# Folding seated electric scooter with a luggage case and a face

**Who and why**
- For hotels, campuses and single owners who ride the last few kilometres with a bag. Indoors they push the scooter along as a small companion that carries the bag.
- Each one is built to a customer's order, in the customer's colours. We make 20 a year.
- Aim: build cost of at most €6,000 each, with no large outlay before the first sale.

**Riding**
- One rider of 100 kg on a saddle; 1,000 N on either footrest.
- 36 V, 350 W drive; 20 km/h; 25 km per charge; 5% ramps without a time limit.
- Saddle and bars each adjust by at least 120 mm.
- Two independent brakes, each giving 2 m/s² for at most 50 N at the hand. It must park on a ramp.
- Lights, indicators and horn.

**Folded**
- Folds by hand without tools, then stands and rolls on its own wheels.
- Fits a floor bay 700 mm long, 300 mm wide and 900 mm high.
- Shows a face to people ahead. When ridden, it shows the rider the charge.

**Luggage**
- Case of at least 10 litres for 5 kg, removable without tools.
- The whole scooter can be lifted over a step by one handle.

**Mass**
- 23 kg.

**Safety and surroundings**
- The motor cannot run unless the chassis is open and latched. A stop control works without software.
- Used and parked in rain, and pushed over door thresholds.
- Covers come off with hand tools for repair.

## Design

## Loads from a seated rider

I size for 1,000 N on the saddle, multiplied by 2.5 for bumps. With an 815 mm wheelbase and the raised saddle 631 mm behind the front axle, the rear wheel takes up to 77% of the rider: 770 N at rest, 1,940 N on a bump. The laden scooter weighs about 131 kg.

## From 815 mm to 260 mm between axles

The floor bay decides the layout. A telescopic frame would have to lose 555 mm of wheelbase inside a 700 mm package, which takes several nested stages. A hinge in mid-frame would cut through the room for the case.

I hang the rear wheel on an arm that swings 106° under the case. The axles then stand 260 mm apart, and two 64 mm auxiliary wheels on the arm keep the folded scooter upright. The case stays in place during folding.

The auxiliary wheels stand 254 mm apart, and the folded scooter tips sideways at an estimated 11°; at 194 mm it would be 9°. If one wheel takes 400 N, more than the folded scooter and its bag weigh, its 61 mm overhang brings 24 N m into the carrier's 4 mm side. That gives about 160 MPa in the 11 mm stub axle and 240 MPa in the plate above its 20 mm shoulder. Under the side's window, 46 mm of plate see about 200 MPa; with only 18 mm left there, it would be 510 MPa, and S355 yields at 355.

## One screen for two audiences

Folded, the screen must face people ahead; ridden, it must face the rider. A second display would add cost and wiring, so the steering turns through 180° between the two states. A sprung ball clicks into a V when folded and runs in a long notch when riding. At one riding lock a lug meets a solid stop. At the other, the ball meets only a ramp, which about 3 N m at the bars overcomes.

## A stop for the rider, a hook for the latch

The rear wheel stands 292 mm behind the arm's pivot, so a bump gives 1,940 N × 0.292 m = 566 N m. A latch pin 22 mm from the pivot would see 25.7 kN. Instead the arm's tail seats on a cross pin at 49.2 mm, which sees 11.5 kN. Each 10 mm end of that pin carries half in shear, about 73 MPa. When ridden, the sprung hook only keeps the arm from leaving its stop. Folded, it catches a second pin and takes the pull when the auxiliary wheels meet a threshold.

The arm is two 12 mm cheeks of 7075, milled, on a 14 mm pin in bought composite bushes. Two milled 6061 guides carry the pivot and the saddle posts. Each is dowelled to a side plate at two points 113 mm apart. The wheel pushes up 330 mm behind the dowels, and the lowered saddle pushes down 105 mm behind them: 1,810 N × 0.330 m − 2,500 N × 0.105 m = 335 N m, or about 170 N m a side. That puts 1.5 kN on each 6 mm dowel, or 84 MPa in the 3 mm plate.

## Two plates instead of a welded frame

A welded tube frame needs a fixture and machining after welding. Two laser-cut 5052 plates, 3 mm thick and 100 mm apart, locate the bearing blocks, guides and modules by their holes. Bent 2 mm sheets close them into a box. Aluminium also serves the mass target. The fork and wheel carrier are welded from S355, because they are narrow and a weld would soften heat-treated aluminium.

The steerer runs in two sealed 35 × 47 × 7 angular-contact bearings whose outer faces are 339 mm apart.

## Saddle, bars and footrests

Two 22 mm steel posts with 2.5 mm walls carry the saddle. Raised fully, the seat is about 409 mm above the clamps, and the body leans back 16°. The sideways part of the load is 278 N, so a bump gives 278 × 2.5 × 0.409 / 2 = 142 N m per post, or 211 MPa. Two posts also stop the saddle turning. They slide 148 mm and the stem 141 mm. Posts and stem have quick-release clamps. The stem's lever opens forward when folded; turned to ride, it faces the case, so the bars are set to height beforehand.

The bars fold rearward, above the case. A sprung sleeve slides over each hinge and carries its bending moment.

The footrests lie along the flanks and swing out on upright pins. With 1,000 N at the very tip, the 10 mm steel cross bar sees about 323 MPa beside the hinge (114 N m on a 24 × 9.4 mm section). When a bump puts 1,250 N on each footrest of a standing rider, it sees 404 MPa. S355 would yield, so the bar is quenched and tempered 42CrMo4. The lower lug of the 7075 core sees 88 N m. At 7 mm it would reach about 430 MPa, and 540 MPa on the bump, which is past yield; it is 8.5 mm thick, for 292 and 365 MPa.

## Drive and brakes

A 5% ramp needs 64 N, and rolling at 2% another 26 N. At 122 mm radius that is 11 N m. The bought direct-drive hub motor is rated at 14 N m. A chain drive from the frame would have to cross the folding pivot. At 20 km/h, 350 W gives 7.7 N m, or 63 N, against about 37 N of rolling and air drag.

Over 25 km, 37 N takes 257 Wh at the wheel, about 320 Wh from the battery at 80% efficiency. A 36 V, 10 Ah pack holds 360 Wh.

Each wheel has a 110 mm disc and hydraulic caliper. A 45 N pull gives 41 N m, or 336 N at the tyre and 2.6 m/s². Parking locks on the levers are meant to hold it on a ramp, where 5% pulls with 64 N.

## Covers at 20 a year

A €10,000 mould for one cover would add €500 to each of a year's scooters, and there are many covers. The cost aim therefore decides for printed PA12, painted to order. Printing also allows hooks, bosses and cable guides in the same piece. The case's two identical ribbed panels are formed over one simple tool, and the saddle's foam is moulded. Motor, brakes, tyres, battery, clamps and electronic modules are bought; three circuit boards are made to our own layout.

The case holds about 12 litres between its flanges. Two sprung bolts lock it to the frame, and ribs lead the handle's pull towards them.

## Lines that fold, slide and turn

Both brake hoses and the head harness run down the stem. The front hose rolls its bend along a tray under the fork cover as the stem slides. The other two leave through a window in the steerer and hang in loops, which allow for both height and steering. Motor cable and rear hose pass the arm's pivot in slack loops.

The motor controller is enabled only when switches see the arm on its riding stop, the hook home and both levers released. The stop button breaks the drive relay's coil current directly.

## Building and servicing

The right plate comes first, then blocks, tray, battery, arm and guides, then the left plate. Fork and rear carrier follow as finished groups. The posts are bonded into the saddle yoke while standing in their guides, which makes them run parallel. Covers and footrests follow, then the head. The brakes are bled and the interlocks tested before the case goes in. Lifting out the case exposes the screws of the side covers.

## Check against the brief

- **Yearly 20:** met; the processes need no large tooling.
- **€6,000:** not costed; bought parts, printing, machining, painting and assembly must be priced before release.
- **Rider, 100 kg:** met by calculation, bumps included, for the posts (211 MPa, yield 355) and the arm stop's pin (73 MPa in shear, in which quenched and tempered 42CrMo4 yields above 400). Fatigue, and the strength of fork, steerer and arm cheeks, are still to be worked out; grip of the post and stem clamps to be tested.
- **Footrests, 1,000 N:** met by calculation, even at the tip: 323 MPa in the bar, which yields at about 750, and 292 MPa in the core, which yields at about 500.
- **36 V, 350 W:** met. **5% ramp:** met by calculation. **20 km/h:** to be tested; 433 rpm on a 122 mm radius would give 19.9 km/h, with no margin, so the motor is ordered with a winding that still turns 450 rpm (20.7 km/h) against the 37 N of drag, or 4.5 N m.
- **25 km:** to be tested.
- **Adjustment, 120 mm:** met, 148 mm and 141 mm.
- **Brakes:** met by calculation at 2.6 m/s² for 45 N; wet braking and parking to be tested.
- **Lights, indicators, horn:** met.
- **Folding without tools, standing and rolling:** met. Folded, it tips sideways at an estimated 11°. Whether that is steady enough must be shown by pushing it over thresholds and across slopes; if not, the auxiliary wheels must move outward, for which the bay leaves 18 mm in all.
- **Bay:** met at about 610 × 282 × 794 mm with the steering straight and saddle and bars lowered. With the bars in the top 26 mm of their travel it stands up to 926 mm high, and with the saddle in its top 42 mm up to 942 mm, so both must come down first; their quick-release clamps do that by hand, where a bolt would take a hex key.
- **Face and charge display:** met.
- **Case, 10 litres:** met, about 12. **5 kg and removal without tools:** 5 kg to be tested; removal met with the steering on its folded side, where the lever of the bars' clamp is clear of the case's lugs; from their lowest places the saddle must first be raised 48 mm and the bars 41 mm.
- **Lifting by one handle:** to be tested.
- **23 kg:** missed; the estimate is 26.3 kg. Will the buyer accept that, or pay for a lighter motor, fork and carrier? These weigh about 7 kg together; whether 3.3 kg can come off them is still to be worked out.
- **Stop control:** met in the circuit, to be tested on each scooter. **Motor interlock:** met likewise for the arm and its hook, but missed for bars and steering: nothing senses the bar locks or steering position. A bar could fold under way: switches on both sleeves and the steering collar must join the circuit. Their seats, and leads that follow the folding bars, are still to be worked out.
- **Rain and thresholds:** to be tested.
- **Covers off with hand tools:** met for the body, wheel and beam covers. Missed for the fork cover: it surrounds the steerer, so the fork must come out first, and the steerer's stop collar is bonded on. The cover must be made in two halves, screwed from outside. Where those screws find hold is still to be worked out: the four on the crown lie out of reach under the body, and the guard's are driven from inside.

Two faults and a compromise remain in riding. Trail is only about 10 mm, so the steering will feel light. The fork's 24 mm offset must shrink. Folded, that offset is the whole trail, so trials both riding and pushing must show by how much. The saddle stands 8° nose-down. A hard turn can push the steering over its ramp and throw the rider; a solid catch with a release knob must replace it, and its form and the knob's place are still to be worked out. None of the changes to come is in the model yet; catch, fork offset, lock switches, fork cover, the strength sums still open, the costing and the buyer's answer on the mass hold up its release.

design.py (build123d, millimetres) builds the pieces and their assembly, and ends with product, the parts list, where each made piece names the folder of its shop programs. Its other words: bodies: what moves as one, the first standing still; joins: how the copies of a body hold; joints: a tree, each at 0 in the pose drawn; stops: copies that meet at the end of a range; couples: gears, screws, belts and cables; followers: pushed along until they touch; rolls: how it runs on the floor; springs: their two ends; cables: drawn only; order: each copy with the way it comes from, and how far; show: about six seconds of the product at work; along: threaded on before the wire is fixed; carries: the load of its use; yearly: how many are made in a year; spec: the ratings, loads, sizes and flows of such a product; drives: what moves each axis; tools: tool points with their payload. Part 1 of 5:

FILE: design.py
"""It stands folded.

The face looks to -y and the steering axis is the z axis. Covers are drawn about that datum, machined pieces about their main bore.
An outline is a list of corners (u, v) or (u, v, radius)."""

import math
from functools import cache

from build123d import *


# ---- Axes
TYRE_D, TYRE_W, TYRE_BORE, BEAD_D = 244, 56, 146, 150  # the tyre is stretched onto its bead seat
AXLE_Z = TYRE_D / 2
FRONT_Y, REAR_Y = 24, 284
STEER_RANGE, RIDING_STEER, RIDING_LOCK = (-30, 225), 180, 45  # from straight ahead, folded
STEERED = -7
STEM_RANGE, SADDLE_RANGE = (-41, 100), (-48, 100)
PIVOT_Y, PIVOT_Z, FOLD = 436, 414, 106
PIN_Y, PIN_Z = 441, 479  # the pin of the beam cover and the release hook
BAR_X, BAR_Y, BAR_Z, BAR_D = 75, 58, 780, 22
POST_X, POST_Y, POST_D = 36, 410, 22
PEG_X, PEG_Y, PEG_Z = 99, 253, 261.75
AUX_X, AUX_Y, AUX_D, AUX_W = 127, 404, 64, 22

# ---- Body covers
WALL, SEAM = 3, 0.6
FRONT, CROWN_R, BACK = -43, 330, 453
COLUMN_HALF, SILL_HALF = 60, 84
COLUMN_TOP, REAR_TOP, BELT_Z = 632, 498, 416
SHOULDER = [(316, 84, 27), (322, 83.6, 27), (328, 81.5, 26), (336, 76.6, 23), (344, 71, 20), (352, 65.6, 16), (360, 62, 13), (368, 60.4, 11), (376, 60, 10)]  # z, half width, front corner radius
SILL_SEAMS = (163, 261)
SILL_EDGE = [(-60, 273), (40, 273, 60), (163, 225, 10), (261, 225, 10), (378, 272, 60), (470, 272)]
CRADLE_Y, CRADLE_Z, CRADLE_R = (26, 382), 344, 44
FLANGE_X, FLANGE_T, LEDGE_T = 32, 2.5, 5  # the covers' return along the cradle
COVER_SCREW_X, COVER_SCREW_Y = 38, (80, 145, 185, 240, 280, 330)
COVER_PEGS = [(60, 300), (250, 303), (428, 283)]  # y, z of the pegs that enter the side plates
ARM_GAP = 46  # half width of the opening for the arm
LAMP_Z, LAMP_RECESS, LAMP_BEZEL, LAMP_LENS = 575, (68, 47), (56, 35), (46, 26)
CAMERA_Z, CAMERA_W, CAMERA_H, CAMERA_Y = 305, 112, 20, (-46, -28)
CAMERA_POD = [(CAMERA_Y[0], 3), (-30, 12)]  # the pod blends into the nose: y, and its width round the camera
COLUMN_NOTCH, COLUMN_POSTS = (55, 18), [(30, 550), (-30, 550)]  # half width and front of the notch in the top; the screw posts
COLUMN_TONGUE, COLUMN_PAD_Z = (20, 6, 1.5), (420, 432)  # half width, depth and thickness of the tongue behind the nose covers; the pads on the side plates
COLUMN_EAR = (10, 3)  # the top sweeps up to the case at both rear corners: length and height
SWITCH_X, SWITCH_Z, SOCKET_Z = -61, 296, 318

# ---- Wheel covers
FORK_COVER_HALF, FORK_COVER_Y, FORK_COVER_TOP = 75, (-37, 166), 268
FORK_COVER_ROOF = [(-60, FORK_COVER_TOP), (44, FORK_COVER_TOP, 50), (190, 212), (190, 30), (-60, 30)]
FORK_COVER_NOSE = [(45, 190), (280, 143)]  # z, y of the nose, which leans back
FORK_COVER_EDGE = [(-60, 102), (-26, 99, 24), (-6, 62, 44), (70, 62, 55), (102, 132, 25), (138, 154, 60), (200, 196), (200, 20), (-60, 20)]
GUARD_R, GUARD_HALF, GUARD_WIDEST, GUARD_BOTTOM, GUARD_WALL = 137, 46, 60, 105, 2.5
GUARD_SCREW = (40, 160)  # x, z
ARCH_HALF, ARCH_TOP = 31, 236
WHEEL_COVER_HALF, WHEEL_COVER_BACK, WHEEL_COVER_LIP = 85, 449, 12
WHEEL_COVER_SIDE = [(470, 268), (378, 268, 60), (207, 199, 80), (207, 50, 88), (366, 47, 14), (386, 78, 16), (470, 94)]
FLAP_HALF, FLAP_BARREL, FLAP_SWING = 45, 14, 92
FLAP_BACK = [(466, 340, 300), (462, 280, 40), (454, 261, 3), (WHEEL_COVER_BACK, 261)]  # from the barrel down to the tip
FLAP_SKIRT = [(WHEEL_COVER_BACK, 263), (453, 274), (449, 330), (427, 365, 10), (427, PIN_Z)]

# ---- Case
CASE_Y, CASE_Z, CASE_SIZE, CASE_R, CASE_HALF = 204, 519, 350, 42, 58
CASE_GUIDED, CASE_LIFT = 17, 39  # its lugs guide it so far; lifted further, it comes out sideways
CASE_SPLIT = 400  # the shell is printed in two parts
RIM_W, RIM_T, UPPER_RIM_T, RIM_BREAK, RIM_JOINT = 12, 7, 8.5, 656, 510
STEM_RELIEF = (6, 30, 600)  # y, radius and foot of the hollow behind the stem
PANEL_T, PANEL_INSET, PANEL_RISE, PANEL_DRAFT, PANEL_EDGE_R = 1.5, 8, 17.5, 28, 10
RIB_Z, RIB_PITCH, RIBS, RIB_R = 399, 35.5, 8, 1.5
HANDLE_Y, HANDLE_LENGTH, HANDLE_W, HANDLE_RISE = 198, 232, 26, 26
HOOP_RIB_X, HOOP_RIB, HOOP_RIB_Z = 16, (2.5, 20), 462  # two ribs inside the shell lead the handle's pull down to both bolts: their thickness and depth, and their foot

# ---- Head and saddle
HEAD_HALF, HEAD_WALL, HEAD_EDGE_R = 43, 2.5, 9
HEAD_FRONT, HEAD_BOTTOM, HEAD_TOP, BEAK_END, BEAK_UNDER = -21, 725, 824, 152, 795
FACE_FROM, FACE_TO = (HEAD_FRONT, 791), (12, HEAD_TOP)  # the slope that carries the display
HEAD_SIDE = [(HEAD_FRONT, HEAD_BOTTOM, 12), (*FACE_FROM, 10), (*FACE_TO, 10), (BEAK_END, HEAD_TOP, 10), (BEAK_END, BEAK_UNDER, 10), (84, BEAK_UNDER, 8),
             (80, 758, 20), (40, 753, 20), (31, HEAD_BOTTOM, 10)]
BOSS_D, BOSS_X, BOSS_BLEND = 32, 57.5, 7
HATCH_SCREW, HATCH_Z = (41.2, 77, 785), (764, 779)  # the screws' seats and the seams of the hatch under the beak, which is printed with the shell
BEAK_LAMP_X, BEAK_LAMP_D, LOBE_D, BEAK_RECESS, BEZEL = 26, 16, 26, 6, 3
HEAD_CABLE_HOLE = (70, 762)
HEAD_LAP, HEAD_LAP_T, HEAD_DAM_Y, HEAD_DRAIN, BAFFLE_HALF = 3, 1.4, 136, (14, 139.2), 38.5
WINDOW_W, WINDOW_H, WINDOW_T = 72, 32, 1.5
SADDLE_Y, SADDLE_Z, SADDLE_TILT = 422, 775, 24
SADDLE_PLAN = [(0, -68), (28, -67), (55, -60), (73, -39), (81, -8), (82, 24), (75, 54), (55, 71), (28, 76), (0, 77)]
SADDLE_ROWS = [(0, 1), (22, 0.98), (39, 0.89), (48, 0.7), (50.5, 0.45)]  # height, size of the plan
SHROUD_HALF, SHROUD_Y, SHROUD_Z = 54, (389, 434), 702
TREAD_X, TREAD_Y, TREAD_Z, TREAD_RIBS = (82, 114), (153, 271), (247, 275), 13

# ---- Frame
PLATE_X, PLATE_T, PLATE_FRONT, SHEET_T = 50, 3, -32, 2
PLATE_OUT = PLATE_X + PLATE_T
PLATE_OUTLINE = [(-25, 272, 6), (60, 272, 30), (95, 263, 30), (205, 263, 20), (228, 245, 10), (284, 245, 10), (310, 263, 20), (385, 263, 30), (420, 272, 30), (449, 272, 6),
                 (449, 489, 6), (385, 489, 4), (385, 338.5, 47), (23, 338.5, 47), (23, 615, 2), (PLATE_FRONT, 615, 6), (PLATE_FRONT, 345, 20), (-25, 322, 20)]
TRAY_Y, TRAY_Z, DECK_Y, DECK_Z, TRAY_DEPTH = (88, 384), 267, (62, 378), CRADLE_Z - LEDGE_T, 21
TRAY_SCREW_Y, TRAY_SCREW_UP = (110, 250, 368), 13
BRACE_Y, BRACE_Z, BRACE_DEPTH, BRACE_SCREWS = 21, (345, 590), 26, [(8, z) for z in (358, 440, 510, 577)]
CABLE_HOLES, CABLE_HOLE_D = [(86, 302), (388, 302)], 25
BATTERY, BATTERY_Y, PAD_T, PAD_GAP = (76, 262, 56), 235, 6, 4.5
HOOD_WALL, HOOD_ROOF, HOOD_RIM, HOOD_EAR, HOOD_SCREWS = 2, 1.5, 3, (12, 7.5), [(x, y) for x in (-25, 25) for y in (95, 375)]
BATTERY_LEAD, LEAD_D, LEAD_HOLE, LEAD_ROOM = (-6, 305), 6, 9, (18, 4)
MODULE, MODULE_PITCH, MODULE_Y, MODULE_Z = (100, 40, 24), 88, (180, 309), 303
HORN_AT, HORN_D, HORN_H = (38, 292), 32, 20
BOARD, BOARD_Y, BOARD_Z, BOARD_T, BOARD_SCREWS = (94, 66), -22, 497, 1.6, [(x, y) for x in (-40, 40) for y in (-13, 27)]
BOARD_PLUGS = {"lamp": -42, "horn": -34.2, "power": -24, "tail lamp": -12.6, "latch": -2.1, "computer": 8.9, "controller": 20.4, "head": 36.3}  # along its lower edge; no two are alike
BOX_HALF, BOX_Y, BOX_Z, BOX_WALL, BOX_SCREWS, BOX_LID_SCREWS = 49, (-35, -18), (452, 541), 1.6, [(-13, 470), (-13, 512)], [(-20, 535), (20, 535)]
LAMP_BOARD, LAMP_LENS_Y, LAMP_BACK, LAMP_SCREW_X, LAMP_PLUG_X = (90, 30), FRONT + 2, -21.5, 29, -20
LAMP_DIP, LAMP_THROW, LED_X, COLLIMATOR = 18, 13.5, (-14, 0, 14), (13, 7)  # riding, the body leans back 16 degrees, and the beam lies 2 under the horizon
CAMERA_SCREW_X, CAMERA_PLUG_X, CAMERA_BRACKET_Z, CAMERA_BRACKET_SCREWS = 40, 27, (297, 315), [(-12, 306), (2, 306)]
USB_PORT, USB_CUT_OUT = (8.4, 2.6, 6.7), (14, 8.4)  # USB-C; the cut-out clears a plug's 12 x 6.4 grip
FOOT_BAR_T, FOOT_BAR_W, FOOT_EYE, FOOT_SCREW_X, FOOT_NOTCH, FOOT_LAND = 10, 32, 12, 25, 4, 6.8
EYE_T, EYE_FROM, WAVE_WASHER, WASHER_SEAT = 9.4, 83, (8.2, 14, 0.15, 0.6), (14.4, 0.45)  # the washer's bore, diameter, sheet and working height; free, it stands 1.08
CORE_HALF, CORE_Z, CORE_Y, CORE_SLOT, CORE_LEAD_IN = 12.5, (-13.3, 10.2), (-92, 11), 9.6, 1  # the lower lug bends under the foot, and is the thicker
CORE_HOLES, CORE_HOLE_D = (-66, -82), 13
BOLT_D, BOLT_LENGTH, BOLT_BEVEL, BOLT_STUD, BOLT_SPRING = 8, 22, 5.5, 12, (7, 0.6, 20)  # two sprung bolts hold the case, and one each footrest
CASE_BOLT_X, CASE_BOLT_OUT, LUG_X, LUG_Z = -36, 6, (26.5, PLATE_X - 0.5), 597
REAR_BOLT_X, REAR_BOLT_Z, REAR_LUG, REAR_LUG_FOOT = 14, 486, (20, 6.6, 18), (6, 470)  # the lug's half width, depth and height; under the bolt it reaches lower
HOUSING_Y, HOUSING_HALF, HOUSING_FLANGE, HOUSING_SCREWS = (386, 425), 6.5, (5, 397, 461), [(391.5, 474.5), (391.5, 465.5)]  # the flange's thickness, back and foot

# ---- Steering and front wheel
HEAD_BEARING, HEAD_BEARING_Z = (35, 47, 7), (276, 615)  # the outer faces of the two bearings
BLOCK_R, BLOCK_BACK, BLOCK_H, BLOCK_BORE = 26.5, 18, 22, 43
BLOCK_SCREW_Y, BLOCK_DOWEL_Y, BLOCK_HOLE_DOWN, BLOCK_BOLT_DOWN, BLOCK_DOWEL = (-18, 9), -4.5, 15, 7, (6, 12)
STEERER_D, STEERER_BORE, STEERER_TOP, STEM_D, STEM_WALL, STEM_PLAY = 28.6, 25, 661, 25, 2.5, 0.1  # the bore is reamed H7; the stem is ground under its size, then chromed
STEERER_STOCK, TUBE_BORE, WAIST_D, WAIST_Z, NECK_D = 40, 24, 32, (330, 605), 33
REAMED_TO, PILOT_D, PILOT_TO = 454, 24.5, 452  # below the lowered stem the tube keeps its own bore
FORK_T, FORK_X, CROWN_T, CROWN_Z, CROWN_Y = 5, 52, 8, FORK_COVER_TOP - WALL, (-28, 36)
CROWN_SCREWS = [(x, y) for x in (-23, 23) for y in (-19, 27)]
NUT_H, NUT_FLATS, COLLAR_Z, COLLAR_T, COLLAR_R, COLLAR_FLOOR, LUG_R = 8, 41, 317, 8, 27, 24.5, 34
STOP_HALF, STOP_T, STOP_FRONT, STOP_BACK, STOP_SCREWS = 11, 22, 36, 53.5, [(41, -5), (48.5, 5)]
CATCH_D, CATCH_PITCH, CATCH_LENGTH, CATCH_BALL, CATCH_TRAVEL, CATCH_SOCKET = 16, 2, 33, 10, 3.5, (8, 6.4)  # ball plunger M16
CATCH_RAMP, CATCH_VEE = 45, (3.2, 2.6)  # the slope out of the riding notch; half width and depth of the V
WINDOW_Z, WINDOW_SLOT, KEY_Z, KEY_DEPTH, KEY_SCREW, KEY_DOG = (416, 450), 16, 630, 1.5, (5, 6), (3.5, 1.5)
STEM_Z, STEM_SCREW_Z, CLAMP_H = (501, 762), 748, 16
RIM_HALF, RIM_BORE, RIM_LIP_D, RIM_LIP, HUB_HALF, HUB_BORE = 21, 134, 162, 4, 44, 22
RIM_SCREW_R, RIM_SCREWS, DISC_PCD, DISC_D, DISC_T = 71, 8, 44, 110, 2
FRONT_BEARING, FRONT_AXLE_HALF = (10, 26, 8), 70.5
HEAD_SEAT_UNDER, WHEEL_SEAT_UNDER, PIN_UNDER, SLIP = 0.02, 0.01, 0.02, 0.04  # the interference of the bearings in their seats and of a dowel pin; the play of a pin that is slipped in
CALIPER_ANGLE, CALIPER_EARS, CALIPER_EAR_T = 85, [(60, -25.5), (60, 25.5)], 9  # IS mount: two M6, 51 apart
CALIPER_R, CALIPER_HALF, CALIPER_W, PISTON_R, PISTON_D, PAD_PLAY = (33, 72), 17, 31, 48, 22, 0.25

# ---- The hoses' and the harness's way through the steering
HOSE_D, HOSE_BEND = 5, 16.5
STEM_LINES, STEM_BUSH = {"front": (4, -5), "rear": (-4, -3.2), "harness": (-4, 3.2)}, (24, 3, 12)  # their places in the stem; the bush's lip, and its length in the tube
GUIDE_TUBE, GUIDE_GROOVE, MAST_TOP, RAMP_Z, HOSE_GUIDE_SCREWS = (6, 8.4), 9, 452, (424, 429, 445), [(-9, 28), (32, 28)]
BIGHT_X, BIGHT_RANGE, BIGHT_ROOM = 42, (7, 78), 2.8  # the front hose's lane back; where the middle of its bend can lie, down the fork cover's roof; half the height that it has there
POCKET_Z, POCKET_FRONT, POCKET_WALL, POCKET_SCREWS = (327, 430), (18, -30), 1.5, [(-10, 340), (-10, 415)]
CLIP_X, CLIP_Y, CLIP_Z, HOSE_EXIT = {"rear": 25.5, "harness": 31.5}, (-14, 17), (512, 520), (41.5, 335.5)

# ---- Rear arm and latch, about the fold pivot
GUIDE_X, GUIDE_STEP, GUIDE_Z = (22, PLATE_X), (424.5, 41.5), (362, 489)
GUIDE_FRONT, GUIDE_BORE, GUIDE_CHANNEL = 385, 22.5, (10, 4.5)
GUIDE_BOLT_Y, GUIDE_BOLT_Z, GUIDE_TAP, GUIDE_DOWEL_Z = 393.5, (380, 408, 436, 464), 14.5, (368, 481)
SLEEVE_D, SLEEVE_Z, SLEEVE_SLIT, POST_BORE = 25, (467, 512), 16, 22.3
POST_Z, POST_WALL, POST_STOP_Z, PLUG_LIP, PLUG_LENGTH = (332, 744), 2.5, 338, 2, 14
YOKE, YOKE_Z, YOKE_SCREW_X = (100, 30), 712, 14
CHEEK_X, CHEEK_T, CHEEK_END, CHEEK_SPACERS, CHEEK_HOLES = 8.5, 12, -336, [(-14, -70), (-13, -135)], [(-13, -102), (-14, -44)]
PIVOT_D, PIVOT_END_D, BUSH_D, DOWEL_D = 14, 12, 16, 8
STOP_PIN, STOP_PIN_SIZE, SEAT_DEPTH = (-43.5, -23), (14, 10, 10), 2  # a shouldered pin's size: its diameter, that of its ends, and their length
REST_PIN, REST_PIN_SIZE = (391, 455), (8, 5, 8)  # y, z; the hook's fork stops on it both ways
LATCH_R, LATCH_ANGLE, LATCH_PIN_SIZE, HOOK_T, HOOK_LIFT, HOOK_LIP, HOOK_BACK, HOOK_HUB_D = 22, 180, (10, 8, 11), 8, 11, 5, 17, 12
HOOK_SPRING_D, HOOK_SPRING_Y, HOOK_SPRING_Z = 11, 394, 465
HOOK_HANDLE_Z, HOOK_HANDLE = 550, (14, 20)
SENSOR_AT, ARM_MAGNET = (392, 480), (7, 42)
ARM_SENSOR_AT, SENSOR_RECESS = (393.5, 423), (400, (402, 430), 5)  # the recess: its back, its ends, its depth
CARRIER_T, CARRIER_X, CARRIER_Y, CARRIER_Z = 4, 62, 438, (50, 255)
CARRIER_SCREW_Z, WHEEL_COVER_SCREWS = (88, 122, 158, 243), [(x, z) for x in (-38, 38) for z in (110, 180)]
TAIL_LAMP, TAIL_LAMP_Y, TAIL_LAMP_STUD_X, SHELF_Z, TAIL_LEAD = (100, 22, 18), 426, 25, 62, (0.8, 431)
MOTOR_BEARING, MOTOR_HALF, MOTOR_AXLE_HALF, STATOR_D, STATOR_W, SLOTS, MAGNETS = (15, 32, 9), 36, 80, 120, 30, 27, 30
HALL, HALL_R, HALL_SLOTS, END_WINDING = (1.5, 4, 3), STATOR_D / 2 - 1, 3, 3.5  # the sensors sit in the mouth of every third slot, a third of a period apart
REAR_CALIPER_ANGLE, AXLE_ANCHOR = 20, 24
P_CLIP_D, P_CLIP_W, P_CLIP_T, P_CLIP_LEGS, P_CLIP_REACH, P_CLIP_END = 10, 10, 1.2, 2.6, 13, 18  # both legs' height; from the line's axis to the screw, and to the legs' end
P_CLIP_AT = (372, 198)  # y, z of its screw on each carrier side; motor cable and brake hose slide in the clips, clear of the tyre

# ---- Bars, along each bar from its hinge pin
KNUCKLE, KNUCKLE_FLAT, TONGUE, TONGUE_ROOT, HINGE_PIN_D, CROSS_BAR_BORE = 11, 8.5, 9, 14.2, 6, 8
KNUCKLE_R, LOCK_GROOVE = 2.5, (24, 1.1, 0.5)  # the groove's place, width and depth
LOCK_AT, LOCK_D, LOCK_NOSE, LOCK_BORE, LOCK_POCKET, LOCK_SEAT = (KNUCKLE_FLAT, 60), 32, (26, 6.5), 22.08, 27.4, 47
THROTTLE_AT, PERCH_AT, GRIP_AT, GRIP_D, BAR_LENGTH = (63.3, 77), (77, 89), (89, 187), 29, 183
LOCK_BACK, LOCK_TRAVEL = round(THROTTLE_AT[0] - LOCK_AT[1], 1), KNUCKLE_FLAT + BAR_X - BOSS_X
LEVER_PIVOT, LEVER_PULL, CYLINDER_X, UNION_Z, THROTTLE_ANGLE, THROTTLE_TURN = (-46, 91), 25, -34, 47, 25, 30
PERCH_SCREW, THROTTLE_SCREW = (-15.5, 5, 83), (-15.5, 5, 70)
BRACKET_HALF, BAR_SCREW_X, SHELL_SCREW = 17, 9, (10, 19)
HEAD_SCREWS, HAND_SENSOR_Y = [(-9, 132), (9, 132), (-31, 122), (31, 122)], 20
HEAD_BOARD, HEAD_BOARD_AT, HEAD_BOARD_SCREWS = (76, 30), (93, 802.5), [(-30, 9), (30, 9)]
HEAD_PLUGS = {"switch": -30.8, "right lever": -21.2, "display": -12.8, "harness": 1.8, "sensor": 16.5, "left lever": 24.9, "throttle": 32.7}  # along its front edge
BEAK_PLUG_X, HARNESS = 19, ["+12V", "RUN", "LEFT", "RIGHT", "MODE", "+5V", "THROTTLE", "BRAKE", "KEYS", "SDA", "SCL", "GND"]

# ---- Saddle and case
SADDLE_SCREWS, PAN_T, SADDLE_PLATE_T = [(x, y) for x in (-60, 60) for y in (-25, 35)], 8, 5
CASE_FLANGE_T, CASE_MAGNETS = 4.5, [(y, z) for y in (-100, 100) for z in (-171, 171)] + [(-171, 0), (171, 0)]
LID_HOOK_Y, LID_HOOK_Z, LID_HOOK_H, LID_LIFT = (167.4, 171.6), (-105, 105), 8, 6
SCOOP_Z, SCOOP = 60, (26, 6, 9)  # behind the rim's rear edge: length, depth, width
HANDLE_SCREW_Y = (-102, -86, 86, 102)


# ======== Sketching
LOW, HIGH = (Align.CENTER, Align.CENTER, Align.MIN), (Align.CENTER, Align.CENTER, Align.MAX)
SIDES = (1, -1)


def outline(corners):
    """The face inside a list of corners, each rounded by its radius."""
    points, ends = [Vector(*c[:2]) for c in corners], []
    for k, (corner, p) in enumerate(zip(corners, points)):
        a, b = (points[k - 1] - p).normalized(), (points[(k + 1) % len(points)] - p).normalized()
        r, half = corner[2] if len(corner) > 2 else 0, math.radians(a.get_angle(b)) / 2
        ends.append((p + a * (r / math.tan(half)), p + (a + b).normalized() * (r / math.sin(half) - r), p + b * (r / math.tan(half))) if r else (p, None, p))
    edges = []
    for (start, mid, end), (following, _, _) in zip(ends, ends[1:] + ends[:1]):
        edges += [Edge.make_three_point_arc(start, mid, end)] if mid is not None else []
        edges += [Edge.make_line(end, following)] if (following - end).length > 1e-6 else []
    face = Face(Wire(edges))
    return face if face.normal_at().Z > 0 else -face


def inset(face, by):
    return Face(face.outer_wire().offset_2d(-by)) if by else face


def slab(u0, u1, v0, v1, r=0):
    return outline([(u0, v0, r), (u1, v0, r), (u1, v1, r), (u0, v1, r)])


def block(x, y, z):
    """A box between two values on each axis."""
    x, y, z = sorted(x), sorted(y), sorted(z)
    return Solid.make_box(x[1] - x[0], y[1] - y[0], z[1] - z[0], Plane((x[0], y[0], z[0])))


def rod(d, start, end):
    way = Vector(end) - Vector(start)
    return Solid.make_cylinder(d / 2, way.length, Plane(start, z_dir=way))


def across(face, x0, x1):
    """A side view (y, z), drawn out from x0 to x1."""
    return Solid.extrude(Plane.YZ.offset(x0) * face, (x1 - x0, 0, 0))


def along(face, y0, y1):
    """A front view (x, z), drawn out from y0 to y1."""
    return Solid.extrude(Plane.XZ.offset(-y0) * face, (0, y1 - y0, 0))


def upright(face, z0, z1):
    """A plan (x, y), drawn out from z0 to z1."""
    return Solid.extrude(Plane.XY.offset(z0) * face, (0, 0, z1 - z0))


def turned(profile):
    """A half section (r, z), turned about z."""
    with BuildPart() as piece:
        with BuildSketch(Plane.XZ):
            add(outline(profile))
        revolve(axis=Axis.Z)
    return piece.part


def plate(face, holes, t):
    """A flat piece with round holes: {diameter: places}."""
    with BuildPart() as piece:
        with BuildSketch():
            add(face)
            for d, places in holes.items():
                with Locations(*places):
                    Circle(d / 2, mode=Mode.SUBTRACT)
        extrude(amount=t)
    return piece.part


def polar(r, degrees):
    return r * math.cos(math.radians(degrees)), r * math.sin(math.radians(degrees))


def on_ray(degrees, a, b, r=0):
    """A corner given along and across a ray."""
    (x, y), (across_x, across_y) = polar(a, degrees), polar(b, degrees + 90)
    return x + across_x, y + across_y, r


def tube(d, corners):
    """A round bar through corners."""
    with BuildPart() as bar:
        with BuildLine() as path:
            FilletPolyline(*corners, radius=HOSE_BEND)
        with BuildSketch(Plane(corners[0], z_dir=Vector(corners[1]) - Vector(corners[0]))):
            Circle(d / 2)
        sweep(path=path.wire())
    return bar.part


def at(point, way, x_dir=None):
    """The place at a point whose z axis looks along way."""
    return Plane(point, x_dir=x_dir, z_dir=way).location


def mirrored(shape):
    with BuildPart() as piece:
        add(shape.mirror(Plane.YZ))
    return piece.part


# ======== Body covers: all are cut from one skin
CASE_BOLT_Y, CASE_BOLT_Z = BLOCK_BACK + CASE_BOLT_OUT, HEAD_BEARING_Z[1] - BLOCK_BOLT_DOWN  # its nose
REAR_BOLT_Y = HOUSING_Y[0] - CASE_BOLT_OUT
LAMP_AIM = Vector(0, *polar(-1, LAMP_DIP))
LAMP_SEAT = Plane(Vector(0, LAMP_LENS_Y + 1.5, LAMP_Z) - LAMP_AIM * LAMP_THROW, x_dir=(1, 0, 0), z_dir=LAMP_AIM)  # the lamp board's face


def body_plan(half, corner, wall):
    """The body seen from above: a crowned front, straight flanks and a flat back."""
    half, front, back, crown = half - wall, FRONT + wall, BACK - wall, CROWN_R - wall
    flank = front + crown - math.sqrt(crown**2 - half**2)
    with BuildSketch() as plan:
        with BuildLine():
            Polyline((half, flank), (half, back), (-half, back), (-half, flank))
            ThreePointArc((-half, flank), (0, front), (half, flank))
        make_face()
        fillet(plan.vertices().group_by(Axis.Y)[0], corner - wall)
        fillet(plan.vertices().group_by(Axis.Y)[-1], corner / 4 + 7 - wall)
    return plan.face()


@cache
def body(wall=0):
    low, high = SHOULDER[0], SHOULDER[-1]
    with BuildPart() as skin:
        loft([Pos(0, 0, z) * body_plan(half, corner, wall * 1.1) for z, half, corner in SHOULDER])
        add(upright(body_plan(*low[1:], wall * 1.1), 200 - wall, low[0]))
        add(upright(body_plan(*high[1:], wall * 1.1), high[0], BELT_Z + 10 + wall))
    return skin.part


def cradle(side=0, floor=0):
    """The room for the case, grown at its sides and floor."""
    y0, y1, z, r = CRADLE_Y[0] - side, CRADLE_Y[1] + side, CRADLE_Z - floor, CRADLE_R + side
    return outline([(y0, 700), (y0, z, r), (y1, z, r), (y1, 700)])


def camera_outline(by):
    w, h = CAMERA_W / 2 + by, CAMERA_H / 2 + by
    return slab(-w, w, CAMERA_Z - h, CAMERA_Z + h, h)


@cache
def lower_skin():
    """The left half of the body below the belt seam, with its return flange along the cradle."""
    with BuildPart() as room:
        add(body(WALL))
        add(across(cradle(FLANGE_T, LEDGE_T), FLANGE_X, 100), mode=Mode.SUBTRACT)
    with BuildPart() as skin:
        add(body())
        loft([Plane.XZ.offset(-y) * camera_outline(by) for y, by in CAMERA_POD], ruled=True)
        fillet(skin.faces().sort_by(Axis.Y)[0].edges(), 2.5)
        add(room.part, mode=Mode.SUBTRACT)
        add([across(cradle(), -100, 100), across(cradle(floor=SEAM), CASE_HALF - 1, 100)], mode=Mode.SUBTRACT)  # the case stands on its shell, and its lids hang free
        add(across(outline(SILL_EDGE + [(470, BELT_Z - SEAM / 2), (-60, BELT_Z - SEAM / 2)]), SEAM / 2, 100), mode=Mode.INTERSECT)
        add(across(slab(TREAD_Y[0] - 1.5, TREAD_Y[1] + 6, TREAD_Z[0] - 1, TREAD_Z[1] + 1, 5), 70, 100), mode=Mode.SUBTRACT)
        for y in COVER_SCREW_Y:
            add(rod(4.5, (COVER_SCREW_X, y, CRADLE_Z - 8), (COVER_SCREW_X, y, CRADLE_Z)), mode=Mode.SUBTRACT)
            add(rod(8.6, (COVER_SCREW_X, y, CRADLE_Z - 2.6), (COVER_SCREW_X, y, CRADLE_Z + 1)), mode=Mode.SUBTRACT)
        for y, z in COVER_PEGS:
            add(rod(10, (PLATE_OUT, y, z), (SILL_HALF - 2, y, z)))
            add(rod(5.7, (PLATE_X, y, z), (PLATE_OUT, y, z)))
    return skin.part


@cache
def make_nose_cover_left():
    with BuildPart() as cover:
        add(lower_skin())
        add(block((-1, 100), (-60, SILL_SEAMS[0] - SEAM / 2), (200, 500)), mode=Mode.INTERSECT)
        add(along(camera_outline(0.4), -50, CAMERA_Y[1] + 3), mode=Mode.SUBTRACT)
    return cover.part


def make_nose_cover_right():
    return mirrored(make_nose_cover_left())


@cache
def make_sill_cover_left():
    with BuildPart() as cover:
        add(lower_skin())
        add(block((0, 100), (SILL_SEAMS[0] + SEAM / 2, SILL_SEAMS[1] - SEAM / 2), (200, 500)), mode=Mode.INTERSECT)
        add(across(slab(SILL_SEAMS[0] + 2, PEG_Y - 26, TREAD_Z[0] - 6, TREAD_Z[1] + 5), 78.5, 81.3))  # the floor of the footrest's recess
    return cover.part


def make_sill_cover_right():
    return mirrored(make_sill_cover_left())


@cache
def make_tail_cover_left():
    with BuildPart() as cover:
        add(lower_skin())
        add(block((0, 100), (SILL_SEAMS[1] + SEAM / 2, 470), (200, 500)), mode=Mode.INTERSECT)
        add(block((-1, ARM_GAP), (430, 470), (200, 500)), mode=Mode.SUBTRACT)
    return cover.part


def make_tail_cover_right():
    with BuildPart() as cover:
        add(make_tail_cover_left().mirror(Plane.YZ))
        add(along(slab(SWITCH_X - 6.5, SWITCH_X + 6.5, SWITCH_Z - 9.6, SWITCH_Z + 9.6), 440, 470), mode=Mode.SUBTRACT)  # main switch
        add(rod(8.3, (SWITCH_X, 440, SOCKET_Z), (SWITCH_X, 470, SOCKET_Z)), mode=Mode.SUBTRACT)  # charge socket
    return cover.part


def column(top, flanged=()):
    """The skin above the belt seam, closed at the top, with a return flange on the sides named."""
    with BuildPart() as room:
        add(upright(body_plan(*SHOULDER[-1][1:], WALL), BELT_Z - 1, top - WALL))
        for side in flanged:
            add(across(cradle(FLANGE_T, LEDGE_T), side * FLANGE_X, side * 100), mode=Mode.SUBTRACT)
    with BuildPart() as skin:
        add(upright(body_plan(*SHOULDER[-1][1:], 0), BELT_Z + SEAM / 2, top))
        fillet(skin.faces().sort_by(Axis.Z)[-1].edges(), 2)
        add(room.part, mode=Mode.SUBTRACT)
        add(across(cradle(), -100, 100), mode=Mode.SUBTRACT)
    return skin.part


def lamp_frame(size, r):
    return slab(-size[0] / 2, size[0] / 2, LAMP_Z - size[1] / 2, LAMP_Z + size[1] / 2, r)


def make_column_cover():
    """Two screws hold it above. Below, its tongue lies behind the nose covers and its pads on the side plates."""
    tongue_half, tongue_deep, tongue_t = COLUMN_TONGUE
    with BuildPart() as housing:
        add(along(inset(lamp_frame(LAMP_RECESS, 10), -3), FRONT + 3, LAMP_BACK))
        split(bisect_by=LAMP_SEAT, keep=Keep.TOP)
    with BuildPart() as tongue:
        add(upright(body_plan(*SHOULDER[-1][1:], WALL - 1), BELT_Z + SEAM / 2, BELT_Z + tongue_deep))
        add(upright(body_plan(*SHOULDER[-1][1:], WALL * 1.1 + 0.2), BELT_Z - tongue_deep, BELT_Z + tongue_deep))
        add(upright(body_plan(*SHOULDER[-1][1:], WALL * 1.1 + 0.2 + tongue_t), 400, 430), mode=Mode.SUBTRACT)
        add(block((-tongue_half, tongue_half), (-60, 0), (400, 430)), mode=Mode.INTERSECT)
    with BuildPart() as cover:
        add(column(COLUMN_TOP))
        add(block((-100, 100), (100, 500), (400, 700)), mode=Mode.SUBTRACT)
        add([housing.part, tongue.part] + [block((side * (PLATE_X - 1), side * PLATE_OUT), (PLATE_FRONT - 5, PLATE_FRONT - 0.2), COLUMN_PAD_Z) for side in SIDES])
        loft([Plane.XZ.offset(-y) * inset(lamp_frame(LAMP_RECESS, 10), by) for y, by in ((FRONT - 1, -1), (FRONT + 5, 2.5))], mode=Mode.SUBTRACT)
        add(along(lamp_frame(LAMP_BEZEL, 8), FRONT + 1.5, FRONT + 6))
        add(along(lamp_frame(LAMP_LENS, 5), FRONT, LAMP_LENS_Y + 3), mode=Mode.SUBTRACT)
        add(along(inset(lamp_frame(LAMP_LENS, 5), 1.5), FRONT, LAMP_BACK), mode=Mode.SUBTRACT)
        half, front = COLUMN_NOTCH  # all that is cut in the top is open to the rear, so that the cover draws off forward
        for x, y, w in ((0, 0, NECK_D + 2), (CASE_BOLT_X, CASE_BOLT_Y - BOLT_STUD - CASE_BOLT_OUT, 8)):  # the steerer; the stud of the case's bolt
            add(upright(slab(x - w / 2, x + w / 2, y - w / 2, 60, w / 2), COLUMN_TOP - 5, COLUMN_TOP + 1), mode=Mode.SUBTRACT)
        add(upright(slab(-half, half, front, 40, 2), COLUMN_TOP - 5, COLUMN_TOP + 1), mode=Mode.SUBTRACT)
        (long, high), back = COLUMN_EAR, CRADLE_Y[0]
        ear = outline([(back - long, COLUMN_TOP - WALL), (back, COLUMN_TOP - WALL), (back, COLUMN_TOP + high, 1), (back - 2.5, COLUMN_TOP + high, 1), (back - long / 2, COLUMN_TOP + 0.4, 4), (back - long, COLUMN_TOP - 0.4)])
        add([across(ear, side * half, side * (COLUMN_HALF - 0.4)) for side in SIDES])
        for x, z in COLUMN_POSTS:
            add(rod(9, (x, FRONT + 3.5, z), (x, BRACE_Y, z)))
            add(rod(5, (x, BRACE_Y - 9, z), (x, BRACE_Y, z)), mode=Mode.SUBTRACT)
        for side in SIDES:
            add(LAMP_SEAT * rod(2.3, (side * LAMP_SCREW_X, 0, 0), (side * LAMP_SCREW_X, 0, 8.6)), mode=Mode.SUBTRACT)
    return cover.part


def stud_slot(x, y, travel, w):
    """The way of a bolt's stud, from y to the rear."""
    return slab(x - w / 2, x + w / 2, y - w / 2, y + travel + w / 2, w / 2)


def rear_stud_way(w, rest_x):
    """Drawn back and tipped inward, the stud rests in a notch, and leaves both hands free for the front bolt and the handle."""
    y = REAR_BOLT_Y + BOLT_STUD
    return stud_slot(REAR_BOLT_X, y, CASE_BOLT_OUT, w), slab(rest_x - w / 2, REAR_BOLT_X + w / 2, y + CASE_BOLT_OUT - w / 2, y + CASE_BOLT_OUT + w / 2, w / 2)


def make_rear_column_cover():
    with BuildPart() as cover:
        add(column(REAR_TOP, SIDES))
        add(block((-100, 100), (-100, 100), (400, 700)), mode=Mode.SUBTRACT)
        add(block((-ARM_GAP, ARM_GAP), (430, 470), (400, REAR_TOP - WALL)), mode=Mode.SUBTRACT)
        for opening in (slab(-REAR_LUG[0] - 0.5, REAR_LUG[0] + 0.5, 370, HOUSING_Y[0]), slab(-HOOK_T / 2 - 1, HOOK_T / 2 + 1, 401.5, 426), *rear_stud_way(7.6, REAR_BOLT_X - 4)):
            add(upright(opening, REAR_TOP - 5, REAR_TOP + 1), mode=Mode.SUBTRACT)  # for the case's lug, the release hook and the rear bolt's stud
        add(rod(HOOK_SPRING_D - 2.6, (0, HOOK_SPRING_Y, REAR_TOP - 7), (0, HOOK_SPRING_Y, REAR_TOP - WALL)))  # the hook spring's seat
        add(rod(5.5, (-70, PIN_Y, PIN_Z), (70, PIN_Y, PIN_Z)), mode=Mode.SUBTRACT)
        for side in SIDES:
            add(rod(SLEEVE_D + 0.6, (side * POST_X, POST_Y, REAR_TOP - 5), (side * POST_X, POST_Y, REAR_TOP)), mode=Mode.SUBTRACT)
    return cover.part


# ======== Wheel covers
def fork_cover_body(wall=0):
    half, front = FORK_COVER_HALF, FORK_COVER_Y[0]
    with BuildPart() as skin:
        for z, nose in FORK_COVER_NOSE:
            with BuildSketch(Plane.XY.offset(z)):
                add(inset(outline([(-half, front, 16), (half, front, 16), (half, nose - 62, 150), (52, nose, 52), (-52, nose, 52), (-half, nose - 62, 150)]), wall))
        loft(ruled=True)
        add(across(inset(outline(FORK_COVER_ROOF), wall), -100, 100), mode=Mode.INTERSECT)
        roof = [f for f in skin.faces() if f.normal_at().Z > 0.8]
        fillet([e for f in roof for e in f.edges() if sum(e in other.edges() for other in roof) == 1], 5 - wall)
    return skin.part


def make_fork_cover():
    with BuildPart() as seam:  # round the roof panel
        add(upright(outline([(-64, 0), (64, 0), (64, 84, 120), (44, 143, 44), (-44, 143, 44), (-64, 84, 120)]), 200, 280))
        add(upright(outline([(-63, -1), (63, -1), (63, 84, 119), (43.3, 142, 43), (-43.3, 142, 43), (-63, 84, 119)]), 200, 280), mode=Mode.SUBTRACT)
        add(across(inset(outline(FORK_COVER_ROOF), 0.8), -100, 100), mode=Mode.SUBTRACT)
    with BuildPart() as bead:  # blends the guard into the cover
        loft([Plane.XZ.offset(-FORK_COVER_Y[0] + out) * guard_foot(by) for out, by in ((-0.5, 7), (2, 1.6))], ruled=True)
        add(along(guard_foot(0.4), -50, 0), mode=Mode.SUBTRACT)
    with BuildPart() as cover:
        add([fork_cover_body(), bead.part])
        add(seam.part, mode=Mode.SUBTRACT)
        add(fork_cover_body(WALL), mode=Mode.SUBTRACT)
        add(across(outline(FORK_COVER_EDGE), -100, 100), mode=Mode.SUBTRACT)
        add(along(outline([(-ARCH_HALF, 40), (ARCH_HALF, 40), (ARCH_HALF, ARCH_TOP, 30), (-ARCH_HALF, ARCH_TOP, 30)]), -50, 0), mode=Mode.SUBTRACT)
        add(block((-0.5, 0.5), (-50, FORK_COVER_Y[0] + 1), (ARCH_TOP - 5, 280)), mode=Mode.SUBTRACT)  # centre seam
        add(rod(STEERER_STOCK + 8, (0, 0, CROWN_Z - 2), (0, 0, 280)), mode=Mode.SUBTRACT)  # steerer and its weld
        for x, y in CROWN_SCREWS:
            add(rod(4.5, (x, y, CROWN_Z - 2), (x, y, 280)), mode=Mode.SUBTRACT)
        for side in SIDES:
            add(rod(3.4, (side * GUARD_SCREW[0], -50, GUARD_SCREW[1]), (side * GUARD_SCREW[0], -30, GUARD_SCREW[1])), mode=Mode.SUBTRACT)
    return cover.part


def guard_body(wall=0):
    with BuildPart() as skin:
        with BuildSketch(Plane.XY.offset(AXLE_Z)):
            with Locations((0, FRONT_Y - GUARD_WIDEST)):
                Ellipse(GUARD_HALF - wall, GUARD_R - GUARD_WIDEST - wall)
            add(slab(-60, 60, FRONT_Y - 200, FRONT_Y - 40), mode=Mode.INTERSECT)
        revolve(axis=Axis((0, FRONT_Y, AXLE_Z), (1, 0, 0)))
    return skin.part


def guard_foot(by):
    """Where the guard meets the fork cover, grown all round."""
    gap, half = FRONT_Y - FORK_COVER_Y[0], []
    for angle in (5, 15, 30, 45, 60, 75):
        x, r = (GUARD_HALF + by) * math.cos(math.radians(angle)), GUARD_WIDEST + (GUARD_R - GUARD_WIDEST + by) * math.sin(math.radians(angle))
        half.append((x, AXLE_Z + math.sqrt(r**2 - gap**2)))
    arch = Edge.make_spline([Vector(*p) for p in [(GUARD_HALF + by, GUARD_BOTTOM), *half, (0, AXLE_Z + math.sqrt((GUARD_R + by)**2 - gap**2)), *[(-x, z) for x, z in half[::-1]], (-GUARD_HALF - by, GUARD_BOTTOM)]])
    return Face(Wire([arch, Edge.make_line(arch @ 1, arch @ 0)]))


def make_guard():
    face, (x, z) = FORK_COVER_Y[0], GUARD_SCREW
    with BuildPart() as room:
        add(guard_body(GUARD_WALL))
        for side in SIDES:
            add(rod(9, (side * x, face - 11, z), (side * x, face + 1, z)), mode=Mode.SUBTRACT)  # bosses
    with BuildPart() as guard:
        add(guard_body())
        add(room.part, mode=Mode.SUBTRACT)
        add(block((-60, 60), (-150, face), (GUARD_BOTTOM, 300)), mode=Mode.INTERSECT)
        for side in SIDES:
            add(rod(2.3, (side * x, face - 8, z), (side * x, face, z)), mode=Mode.SUBTRACT)
    return guard.part


def make_wheel_cover():
    half, back = WHEEL_COVER_HALF, WHEEL_COVER_BACK
    plan, side = outline([(-half, 190), (half, 190), (half, back, 16), (-half, back, 16)]), outline(WHEEL_COVER_SIDE)
    with BuildPart() as room:
        add(across(inset(side, WALL), -100, 100))
        add(block((WHEEL_COVER_LIP - half, half - WHEEL_COVER_LIP), (180, 480), (20, 290)))
        add(upright(inset(plan, WALL), 20, 290), mode=Mode.INTERSECT)
    with BuildPart() as cover:
        add(across(side, -half, half))
        fillet([e for f in cover.faces().filter_by(Axis.X) for e in f.edges() if e.center().Y < 465], 4)
        add(upright(outline([(-half - 0.1, 190), (half + 0.1, 190), (half + 0.1, back, 16), (-half - 0.1, back, 16)]), 20, 290), mode=Mode.INTERSECT)
        add(room.part, mode=Mode.SUBTRACT)
        add(block((-MOTOR_AXLE_HALF - 1, MOTOR_AXLE_HALF + 1), (200, 220), (AXLE_Z - 11, AXLE_Z + 11)), mode=Mode.SUBTRACT)  # a notch lets the lip pass the axle nuts
        for x, z in WHEEL_COVER_SCREWS:
            add(rod(13, (x, CARRIER_Y + CARRIER_T, z), (x, back - 1, z)))
            add(rod(4.5, (x, CARRIER_Y, z), (x, back, z)), mode=Mode.SUBTRACT)
            add(rod(8.6, (x, back - 3, z), (x, back, z)), mode=Mode.SUBTRACT)
    return cover.part


def make_beam_cover():
    top, skirt = PIN_Y + FLAP_BARREL, FLAP_HALF - WALL
    with BuildPart() as room:
        add(across(outline([(420, PIN_Z), (top - WALL, PIN_Z), (463, 340, 300), (459, 281, 40), (453, 265), (420, 265)]), -skirt, skirt))
        add(rod(2 * (FLAP_BARREL - WALL), (-skirt, PIN_Y, PIN_Z), (skirt, PIN_Y, PIN_Z)))
        add(across(outline([(PIN_Y, PIN_Z), (PIN_Y + 3.5, PIN_Z + 20), (420, PIN_Z + 20), (420, PIN_Z)]), -skirt, skirt))
    with BuildPart() as cover:
        add(across(outline([(top, PIN_Z)] + FLAP_BACK + FLAP_SKIRT), -FLAP_HALF, FLAP_HALF))
        add(rod(2 * FLAP_BARREL, (-FLAP_HALF, PIN_Y, PIN_Z), (FLAP_HALF, PIN_Y, PIN_Z)))
        add(room.part, mode=Mode.SUBTRACT)
        add(block((-HOOK_T / 2 - 1, HOOK_T / 2 + 1), (420, top - 2), (PIN_Z + 4, PIN_Z + 20)), mode=Mode.SUBTRACT)  # passes the hook
        add(rod(DOWEL_D + 0.4, (-50, PIN_Y, PIN_Z), (50, PIN_Y, PIN_Z)), mode=Mode.SUBTRACT)
    return cover.part


FOOT_STUD_Y = -FOOT_EYE - BOLT_STUD

def make_tread_left():
    """About the footrest's pin; it lies toward -y."""
    (x0, x1), (y0, y1), (z0, z1) = [(a - o, b - o) for (a, b), o in zip((TREAD_X, TREAD_Y, TREAD_Z), (PEG_X, PEG_Y, PEG_Z))]
    with BuildPart() as tread:
        add(across(outline([(y0, z0, 9), (y1, z0, 9), (y1, z1, 7), (y0, z1, 7)]), x0, x1))
        fillet(tread.faces().sort_by(Axis.X)[-1].edges(), 3.5)
        add(upright(outline([(-30, CORE_Y[0] - 0.2), (CORE_HALF + 0.2, CORE_Y[0] - 0.2, 3), (CORE_HALF + 0.2, CORE_Y[1] + 0.2, 11), (-30, CORE_Y[1] + 0.2)]), CORE_Z[0] - 0.15, CORE_Z[1] + 0.15), mode=Mode.SUBTRACT)
        add(upright(stud_slot(0, FOOT_STUD_Y, FOOT_NOTCH, 8), z0 - 1, CORE_Z[0]), mode=Mode.SUBTRACT)  # the bolt's stud
        add(block((-30, FOOT_EYE + 1), (-FOOT_BAR_W / 2 - 1, 30), (-CORE_SLOT / 2 - 0.4, CORE_SLOT / 2 + 1.8)), mode=Mode.SUBTRACT)  # passes the bar, whatever its plate's thickness
        Cylinder(math.hypot(FOOT_EYE, FOOT_LAND) + 0.1, CORE_SLOT + 0.8, mode=Mode.SUBTRACT)
        with Locations((-4, (y0 + y1) / 2, z1)):
            with GridLocations(0, 7.5, 1, TREAD_RIBS):
                Box(22, 3, 2.4, mode=Mode.SUBTRACT)
    return tread.part


def make_tread_right():
    return mirrored(make_tread_left())


# ======== Case, about its centre
def case_outline(by=0):
    half = CASE_SIZE / 2 - by
    return slab(-half, half, -half, half, CASE_R - by)


@cache
def case_shell():
    half, flange, (long, deep, wide) = CASE_SIZE / 2, CASE_HALF - CASE_FLANGE_T, SCOOP
    relief_y, relief_r, relief_z = STEM_RELIEF[0] - CASE_Y, STEM_RELIEF[1], STEM_RELIEF[2] - CASE_Z
    lug_y, bolt_z = BLOCK_BACK + 0.5 - CASE_Y, CASE_BOLT_Z - CASE_Z
    (rib_t, rib_deep), rib_z, (lug_half, lug_deep, lug_high) = HOOP_RIB, HOOP_RIB_Z - CASE_Z, REAR_LUG
    rib_y, rib_r = half - WALL - rib_deep, CASE_R - WALL
    with BuildSketch() as rib:
        add(outline([(-half, rib_z), (half, rib_z), (half, half), (-half, half)]))
        add(outline([(WALL - half, rib_z), (half - WALL, rib_z), (rib_y, rib_z + 2 * rib_deep), (rib_y, rib_y, rib_r), (-rib_y, rib_y, rib_r), (-rib_y, rib_z + 2 * rib_deep)]), mode=Mode.SUBTRACT)
    with BuildPart() as room:
        add(across(case_outline(WALL), -flange, flange))
        add(across(case_outline(RIM_W - 2), -70, 70))
        add([across(rib.face(), side * HOOP_RIB_X - rib_t / 2, side * HOOP_RIB_X + rib_t / 2) for side in SIDES], mode=Mode.SUBTRACT)
        add(rod(2 * (relief_r + WALL), (0, relief_y, relief_z - WALL), (0, relief_y, half)), mode=Mode.SUBTRACT)
        for side in SIDES:
            add(block((side * (CASE_HALF - wide - WALL), side * CASE_HALF), (half - deep - WALL, half), (SCOOP_Z - long / 2 - WALL, SCOOP_Z + long / 2 + WALL)), mode=Mode.SUBTRACT)
    with BuildPart() as shell:
        add(across(case_outline(), -CASE_HALF, CASE_HALF))
        add(room.part, mode=Mode.SUBTRACT)
        add(rod(2 * relief_r, (0, relief_y, relief_z), (0, relief_y, half)), mode=Mode.SUBTRACT)
        # a keel lies between the covers' flanges, two lugs between the side plates and a third in the rear column
        add(upright(slab(0.5 - FLANGE_X, FLANGE_X - 0.5, -125, 125, 6), -half - 4, -half + 1))
        add([block((x, lug_half), (half - 1, half + lug_deep), (z - CASE_Z, REAR_TOP - CASE_Z)) for x, z in ((-lug_half, REAR_TOP - lug_high), REAR_LUG_FOOT)])
        add(rod(BOLT_D + 0.4, (REAR_BOLT_X, half, REAR_BOLT_Z - CASE_Z), (REAR_BOLT_X, half + lug_deep, REAR_BOLT_Z - CASE_Z)), mode=Mode.SUBTRACT)
        for side in SIDES:
            add(across(outline([(lug_y, LUG_Z - CASE_Z, 2), (1 - half, LUG_Z - CASE_Z), (1 - half, COLUMN_TOP - CASE_Z), (lug_y, COLUMN_TOP - CASE_Z)]), side * LUG_X[0], side * LUG_X[1]))
            add(across(slab(half - deep, half + deep, SCOOP_Z - long / 2, SCOOP_Z + long / 2, 5), side * (CASE_HALF - wide), side * 70), mode=Mode.SUBTRACT)
            for y, z in CASE_MAGNETS:
                add(rod(5.2, (side * (CASE_HALF - 3), y, z), (side * CASE_HALF, y, z)), mode=Mode.SUBTRACT)
            for end in SIDES:
                add(block((side * (CASE_HALF - 8), side * 70), (end * (half - CASE_R - 1), end * (half - CASE_R)), (half - 0.8, half + 1)), mode=Mode.SUBTRACT)  # seam
                for z in LID_HOOK_Z:  # a hook's neck rests on the notch's floor; lifted, its foot passes the notch
                    add(block((side * (flange - 1), side * 70), (end * 160, end * (LID_HOOK_Y[1] + 0.3)), (z, z + LID_HOOK_H + LID_LIFT)), mode=Mode.SUBTRACT)
        add(rod(BOLT_D + 0.4, (CASE_BOLT_X, lug_y, bolt_z), (CASE_BOLT_X, lug_y + CASE_BOLT_OUT + 1, bolt_z)), mode=Mode.SUBTRACT)
        for y in HANDLE_SCREW_Y:
            add(rod(3.9, (0, HANDLE_Y - CASE_Y + y, half - 5), (0, HANDLE_Y - CASE_Y + y, half)), mode=Mode.SUBTRACT)
    return shell.part


def make_case_hood():
    with BuildPart() as hood:
        add(case_shell())
        split(bisect_by=Plane.XY.offset(CASE_SPLIT - CASE_Z), keep=Keep.TOP)
    return hood.part


def make_case_base():
    with BuildPart() as base:
        add(case_shell())
        split(bisect_by=Plane.XY.offset(CASE_SPLIT - CASE_Z), keep=Keep.BOTTOM)
    return base.part


def make_handle():
    end, rise = HANDLE_LENGTH / 2, HANDLE_RISE
    with BuildPart() as handle:
        add(across(outline([(-end, 0), (end, 0), (end, 12, 8), (0, rise + 7, 420), (-end, 12, 8)]), -HANDLE_W / 2, HANDLE_W / 2))
        add(upright(slab(-HANDLE_W / 2, HANDLE_W / 2, -end - 0.5, end + 0.5, 10), -1, 40), mode=Mode.INTERSECT)
        add(across(outline([(-76, -1), (76, -1), (64, 13, 14), (0, rise - 3, 260), (-64, 13, 14)]), -20, 20), mode=Mode.SUBTRACT)
        with Locations(*[(0, y, 0) for y in HANDLE_SCREW_Y]):
            Cylinder(1.4, 11, align=LOW, mode=Mode.SUBTRACT)
    return handle.part


def rim(t):
    """The whole red rim of the +x lid, t thick; its back lies on x = 0."""
    half = CASE_SIZE / 2
    with BuildPart() as ring:
        add(across(case_outline(-0.01), 0, t))
        add(across(case_outline(RIM_W), -1, t + 1), mode=Mode.SUBTRACT)
        fillet(ring.faces().sort_by(Axis.X)[-1].edges(), 1.5)
        add(across(case_outline(PANEL_INSET - 0.3), -1, PANEL_T), mode=Mode.SUBTRACT)  # rebate for the panel
        add(block((t - 1, t + 1), (-0.5, 0.5), (-half - 1, half + 1)), mode=Mode.SUBTRACT)  # seams
        add(block((t - 1, t + 1), (-half - 1, half + 1), (RIM_JOINT - CASE_Z - 0.5, RIM_JOINT - CASE_Z + 0.5)), mode=Mode.SUBTRACT)
        for y, z in CASE_MAGNETS:
            add(rod(5.2, (0, y, z), (3, y, z)), mode=Mode.SUBTRACT)
    return ring.part


def make_upper_rim():
    with BuildPart() as piece:
        add(rim(UPPER_RIM_T))
        split(bisect_by=Plane.XY.offset(RIM_BREAK - CASE_Z + 1), keep=Keep.TOP)
    return piece.part


def make_lower_rim():
    """Four hooks hang behind the case's flange and bear the luggage."""
    behind, foot = -CASE_FLANGE_T - 0.3, LID_LIFT - 0.5
    with BuildPart() as piece:
        add(rim(RIM_T))
        split(bisect_by=Plane.XY.offset(RIM_BREAK - CASE_Z - 1), keep=Keep.BOTTOM)
        for end in SIDES:
            for z in LID_HOOK_Z:
                hook = outline([(0, z), (0, z + LID_HOOK_H), (behind - 5, z + LID_HOOK_H, 3), (behind - 5, z - foot, 1), (behind - 1, z - foot), (behind, z - foot + 1.5), (behind, z)])
                add(along(hook, end * LID_HOOK_Y[0], end * LID_HOOK_Y[1]))
    return piece.part


def panel_form(skin):
    """The dome of the ribbed panel with its ribs, on z = 0; y is up on the case. With skin 0 it is the forming tool's face."""
    draft = math.radians(PANEL_DRAFT)
    foot = CASE_SIZE / 2 - RIM_W - 2.4
    crown, top = foot - (PANEL_RISE - PANEL_T) * math.tan(draft), PANEL_RISE - PANEL_T
    bend = PANEL_EDGE_R * math.tan((math.pi / 2 - draft) / 2)
    end = Vector(crown + (bend + 1.5 + skin) * math.sin(draft), top - (bend + 1.5 + skin) * math.cos(draft))
    with BuildPart() as rib:
        with BuildLine(Plane.XZ) as path:
            FilletPolyline((-end.X, end.Y), (-crown, top), (crown, top), (end.X, end.Y), radius=PANEL_EDGE_R)
        with BuildSketch(Plane(path.wire() @ 0, x_dir=(0, 1, 0), z_dir=path.wire() % 0)):
            Circle(RIB_R + skin)
        sweep(path=path.wire())
        fillet([e for f in rib.faces().filter_by(GeomType.PLANE) for e in f.edges()], 1 + skin)
    with BuildPart() as dome:
        with BuildSketch():
            RectangleRounded(2 * (foot + skin / math.cos(draft)), 2 * (foot + skin / math.cos(draft)), CASE_R - RIM_W - 2.4 + skin / math.cos(draft))
        extrude(amount=top + skin, taper=PANEL_DRAFT)
        fillet(dome.faces().sort_by(Axis.Z)[-1].edges(), PANEL_EDGE_R + skin)
        add([Pos(0, RIB_Z - CASE_Z + k * RIB_PITCH) * rib.part for k in range(RIBS)])
    return dome.part


def make_panel():
    with BuildPart() as panel:
        add(panel_form(PANEL_T))
        add(upright(case_outline(PANEL_INSET), 0, PANEL_T))
        add(panel_form(0), mode=Mode.SUBTRACT)
    return panel.part


# ======== Head
FACE = Plane((0, (FACE_FROM[0] + FACE_TO[0]) / 2, (FACE_FROM[1] + FACE_TO[1]) / 2), x_dir=(1, 0, 0), z_dir=(0, FACE_FROM[1] - FACE_TO[1], FACE_TO[0] - FACE_FROM[0]))
BEAK_Z = (HEAD_TOP + BEAK_UNDER) / 2
HEAD_FLOOR = HEAD_BOTTOM + HEAD_WALL


def head_body(wall=0):
    with BuildPart() as skin:
        add(across(inset(outline(HEAD_SIDE), wall), wall - HEAD_HALF, HEAD_HALF - wall))
        fillet([e for f in skin.faces().filter_by(Axis.X) for e in f.edges()], HEAD_EDGE_R - wall)
        floor, half = BEAK_END - BEAK_RECESS - wall, BEAK_LAMP_X - LOBE_D / 2 + wall  # the recess between the lamps
        add(upright(outline([(-half - 3, BEAK_END + 2), (2 - half, floor, 4), (half - 2, floor, 4), (half + 3, BEAK_END + 2)]), BEAK_UNDER - 1, HEAD_TOP + 1), mode=Mode.SUBTRACT)
    return skin.part


def head_seam(gap):
    """All that lies behind the face and under the crown."""
    return outline([(-10.5 + gap, 700), (-10.5 + gap, 783 - gap / 2, 8), (16 + gap / 2, BEAK_Z - gap, 8), (200, BEAK_Z - gap), (200, 700)])


def head_parting(gap):
    return across(head_seam(gap), -80, 80)
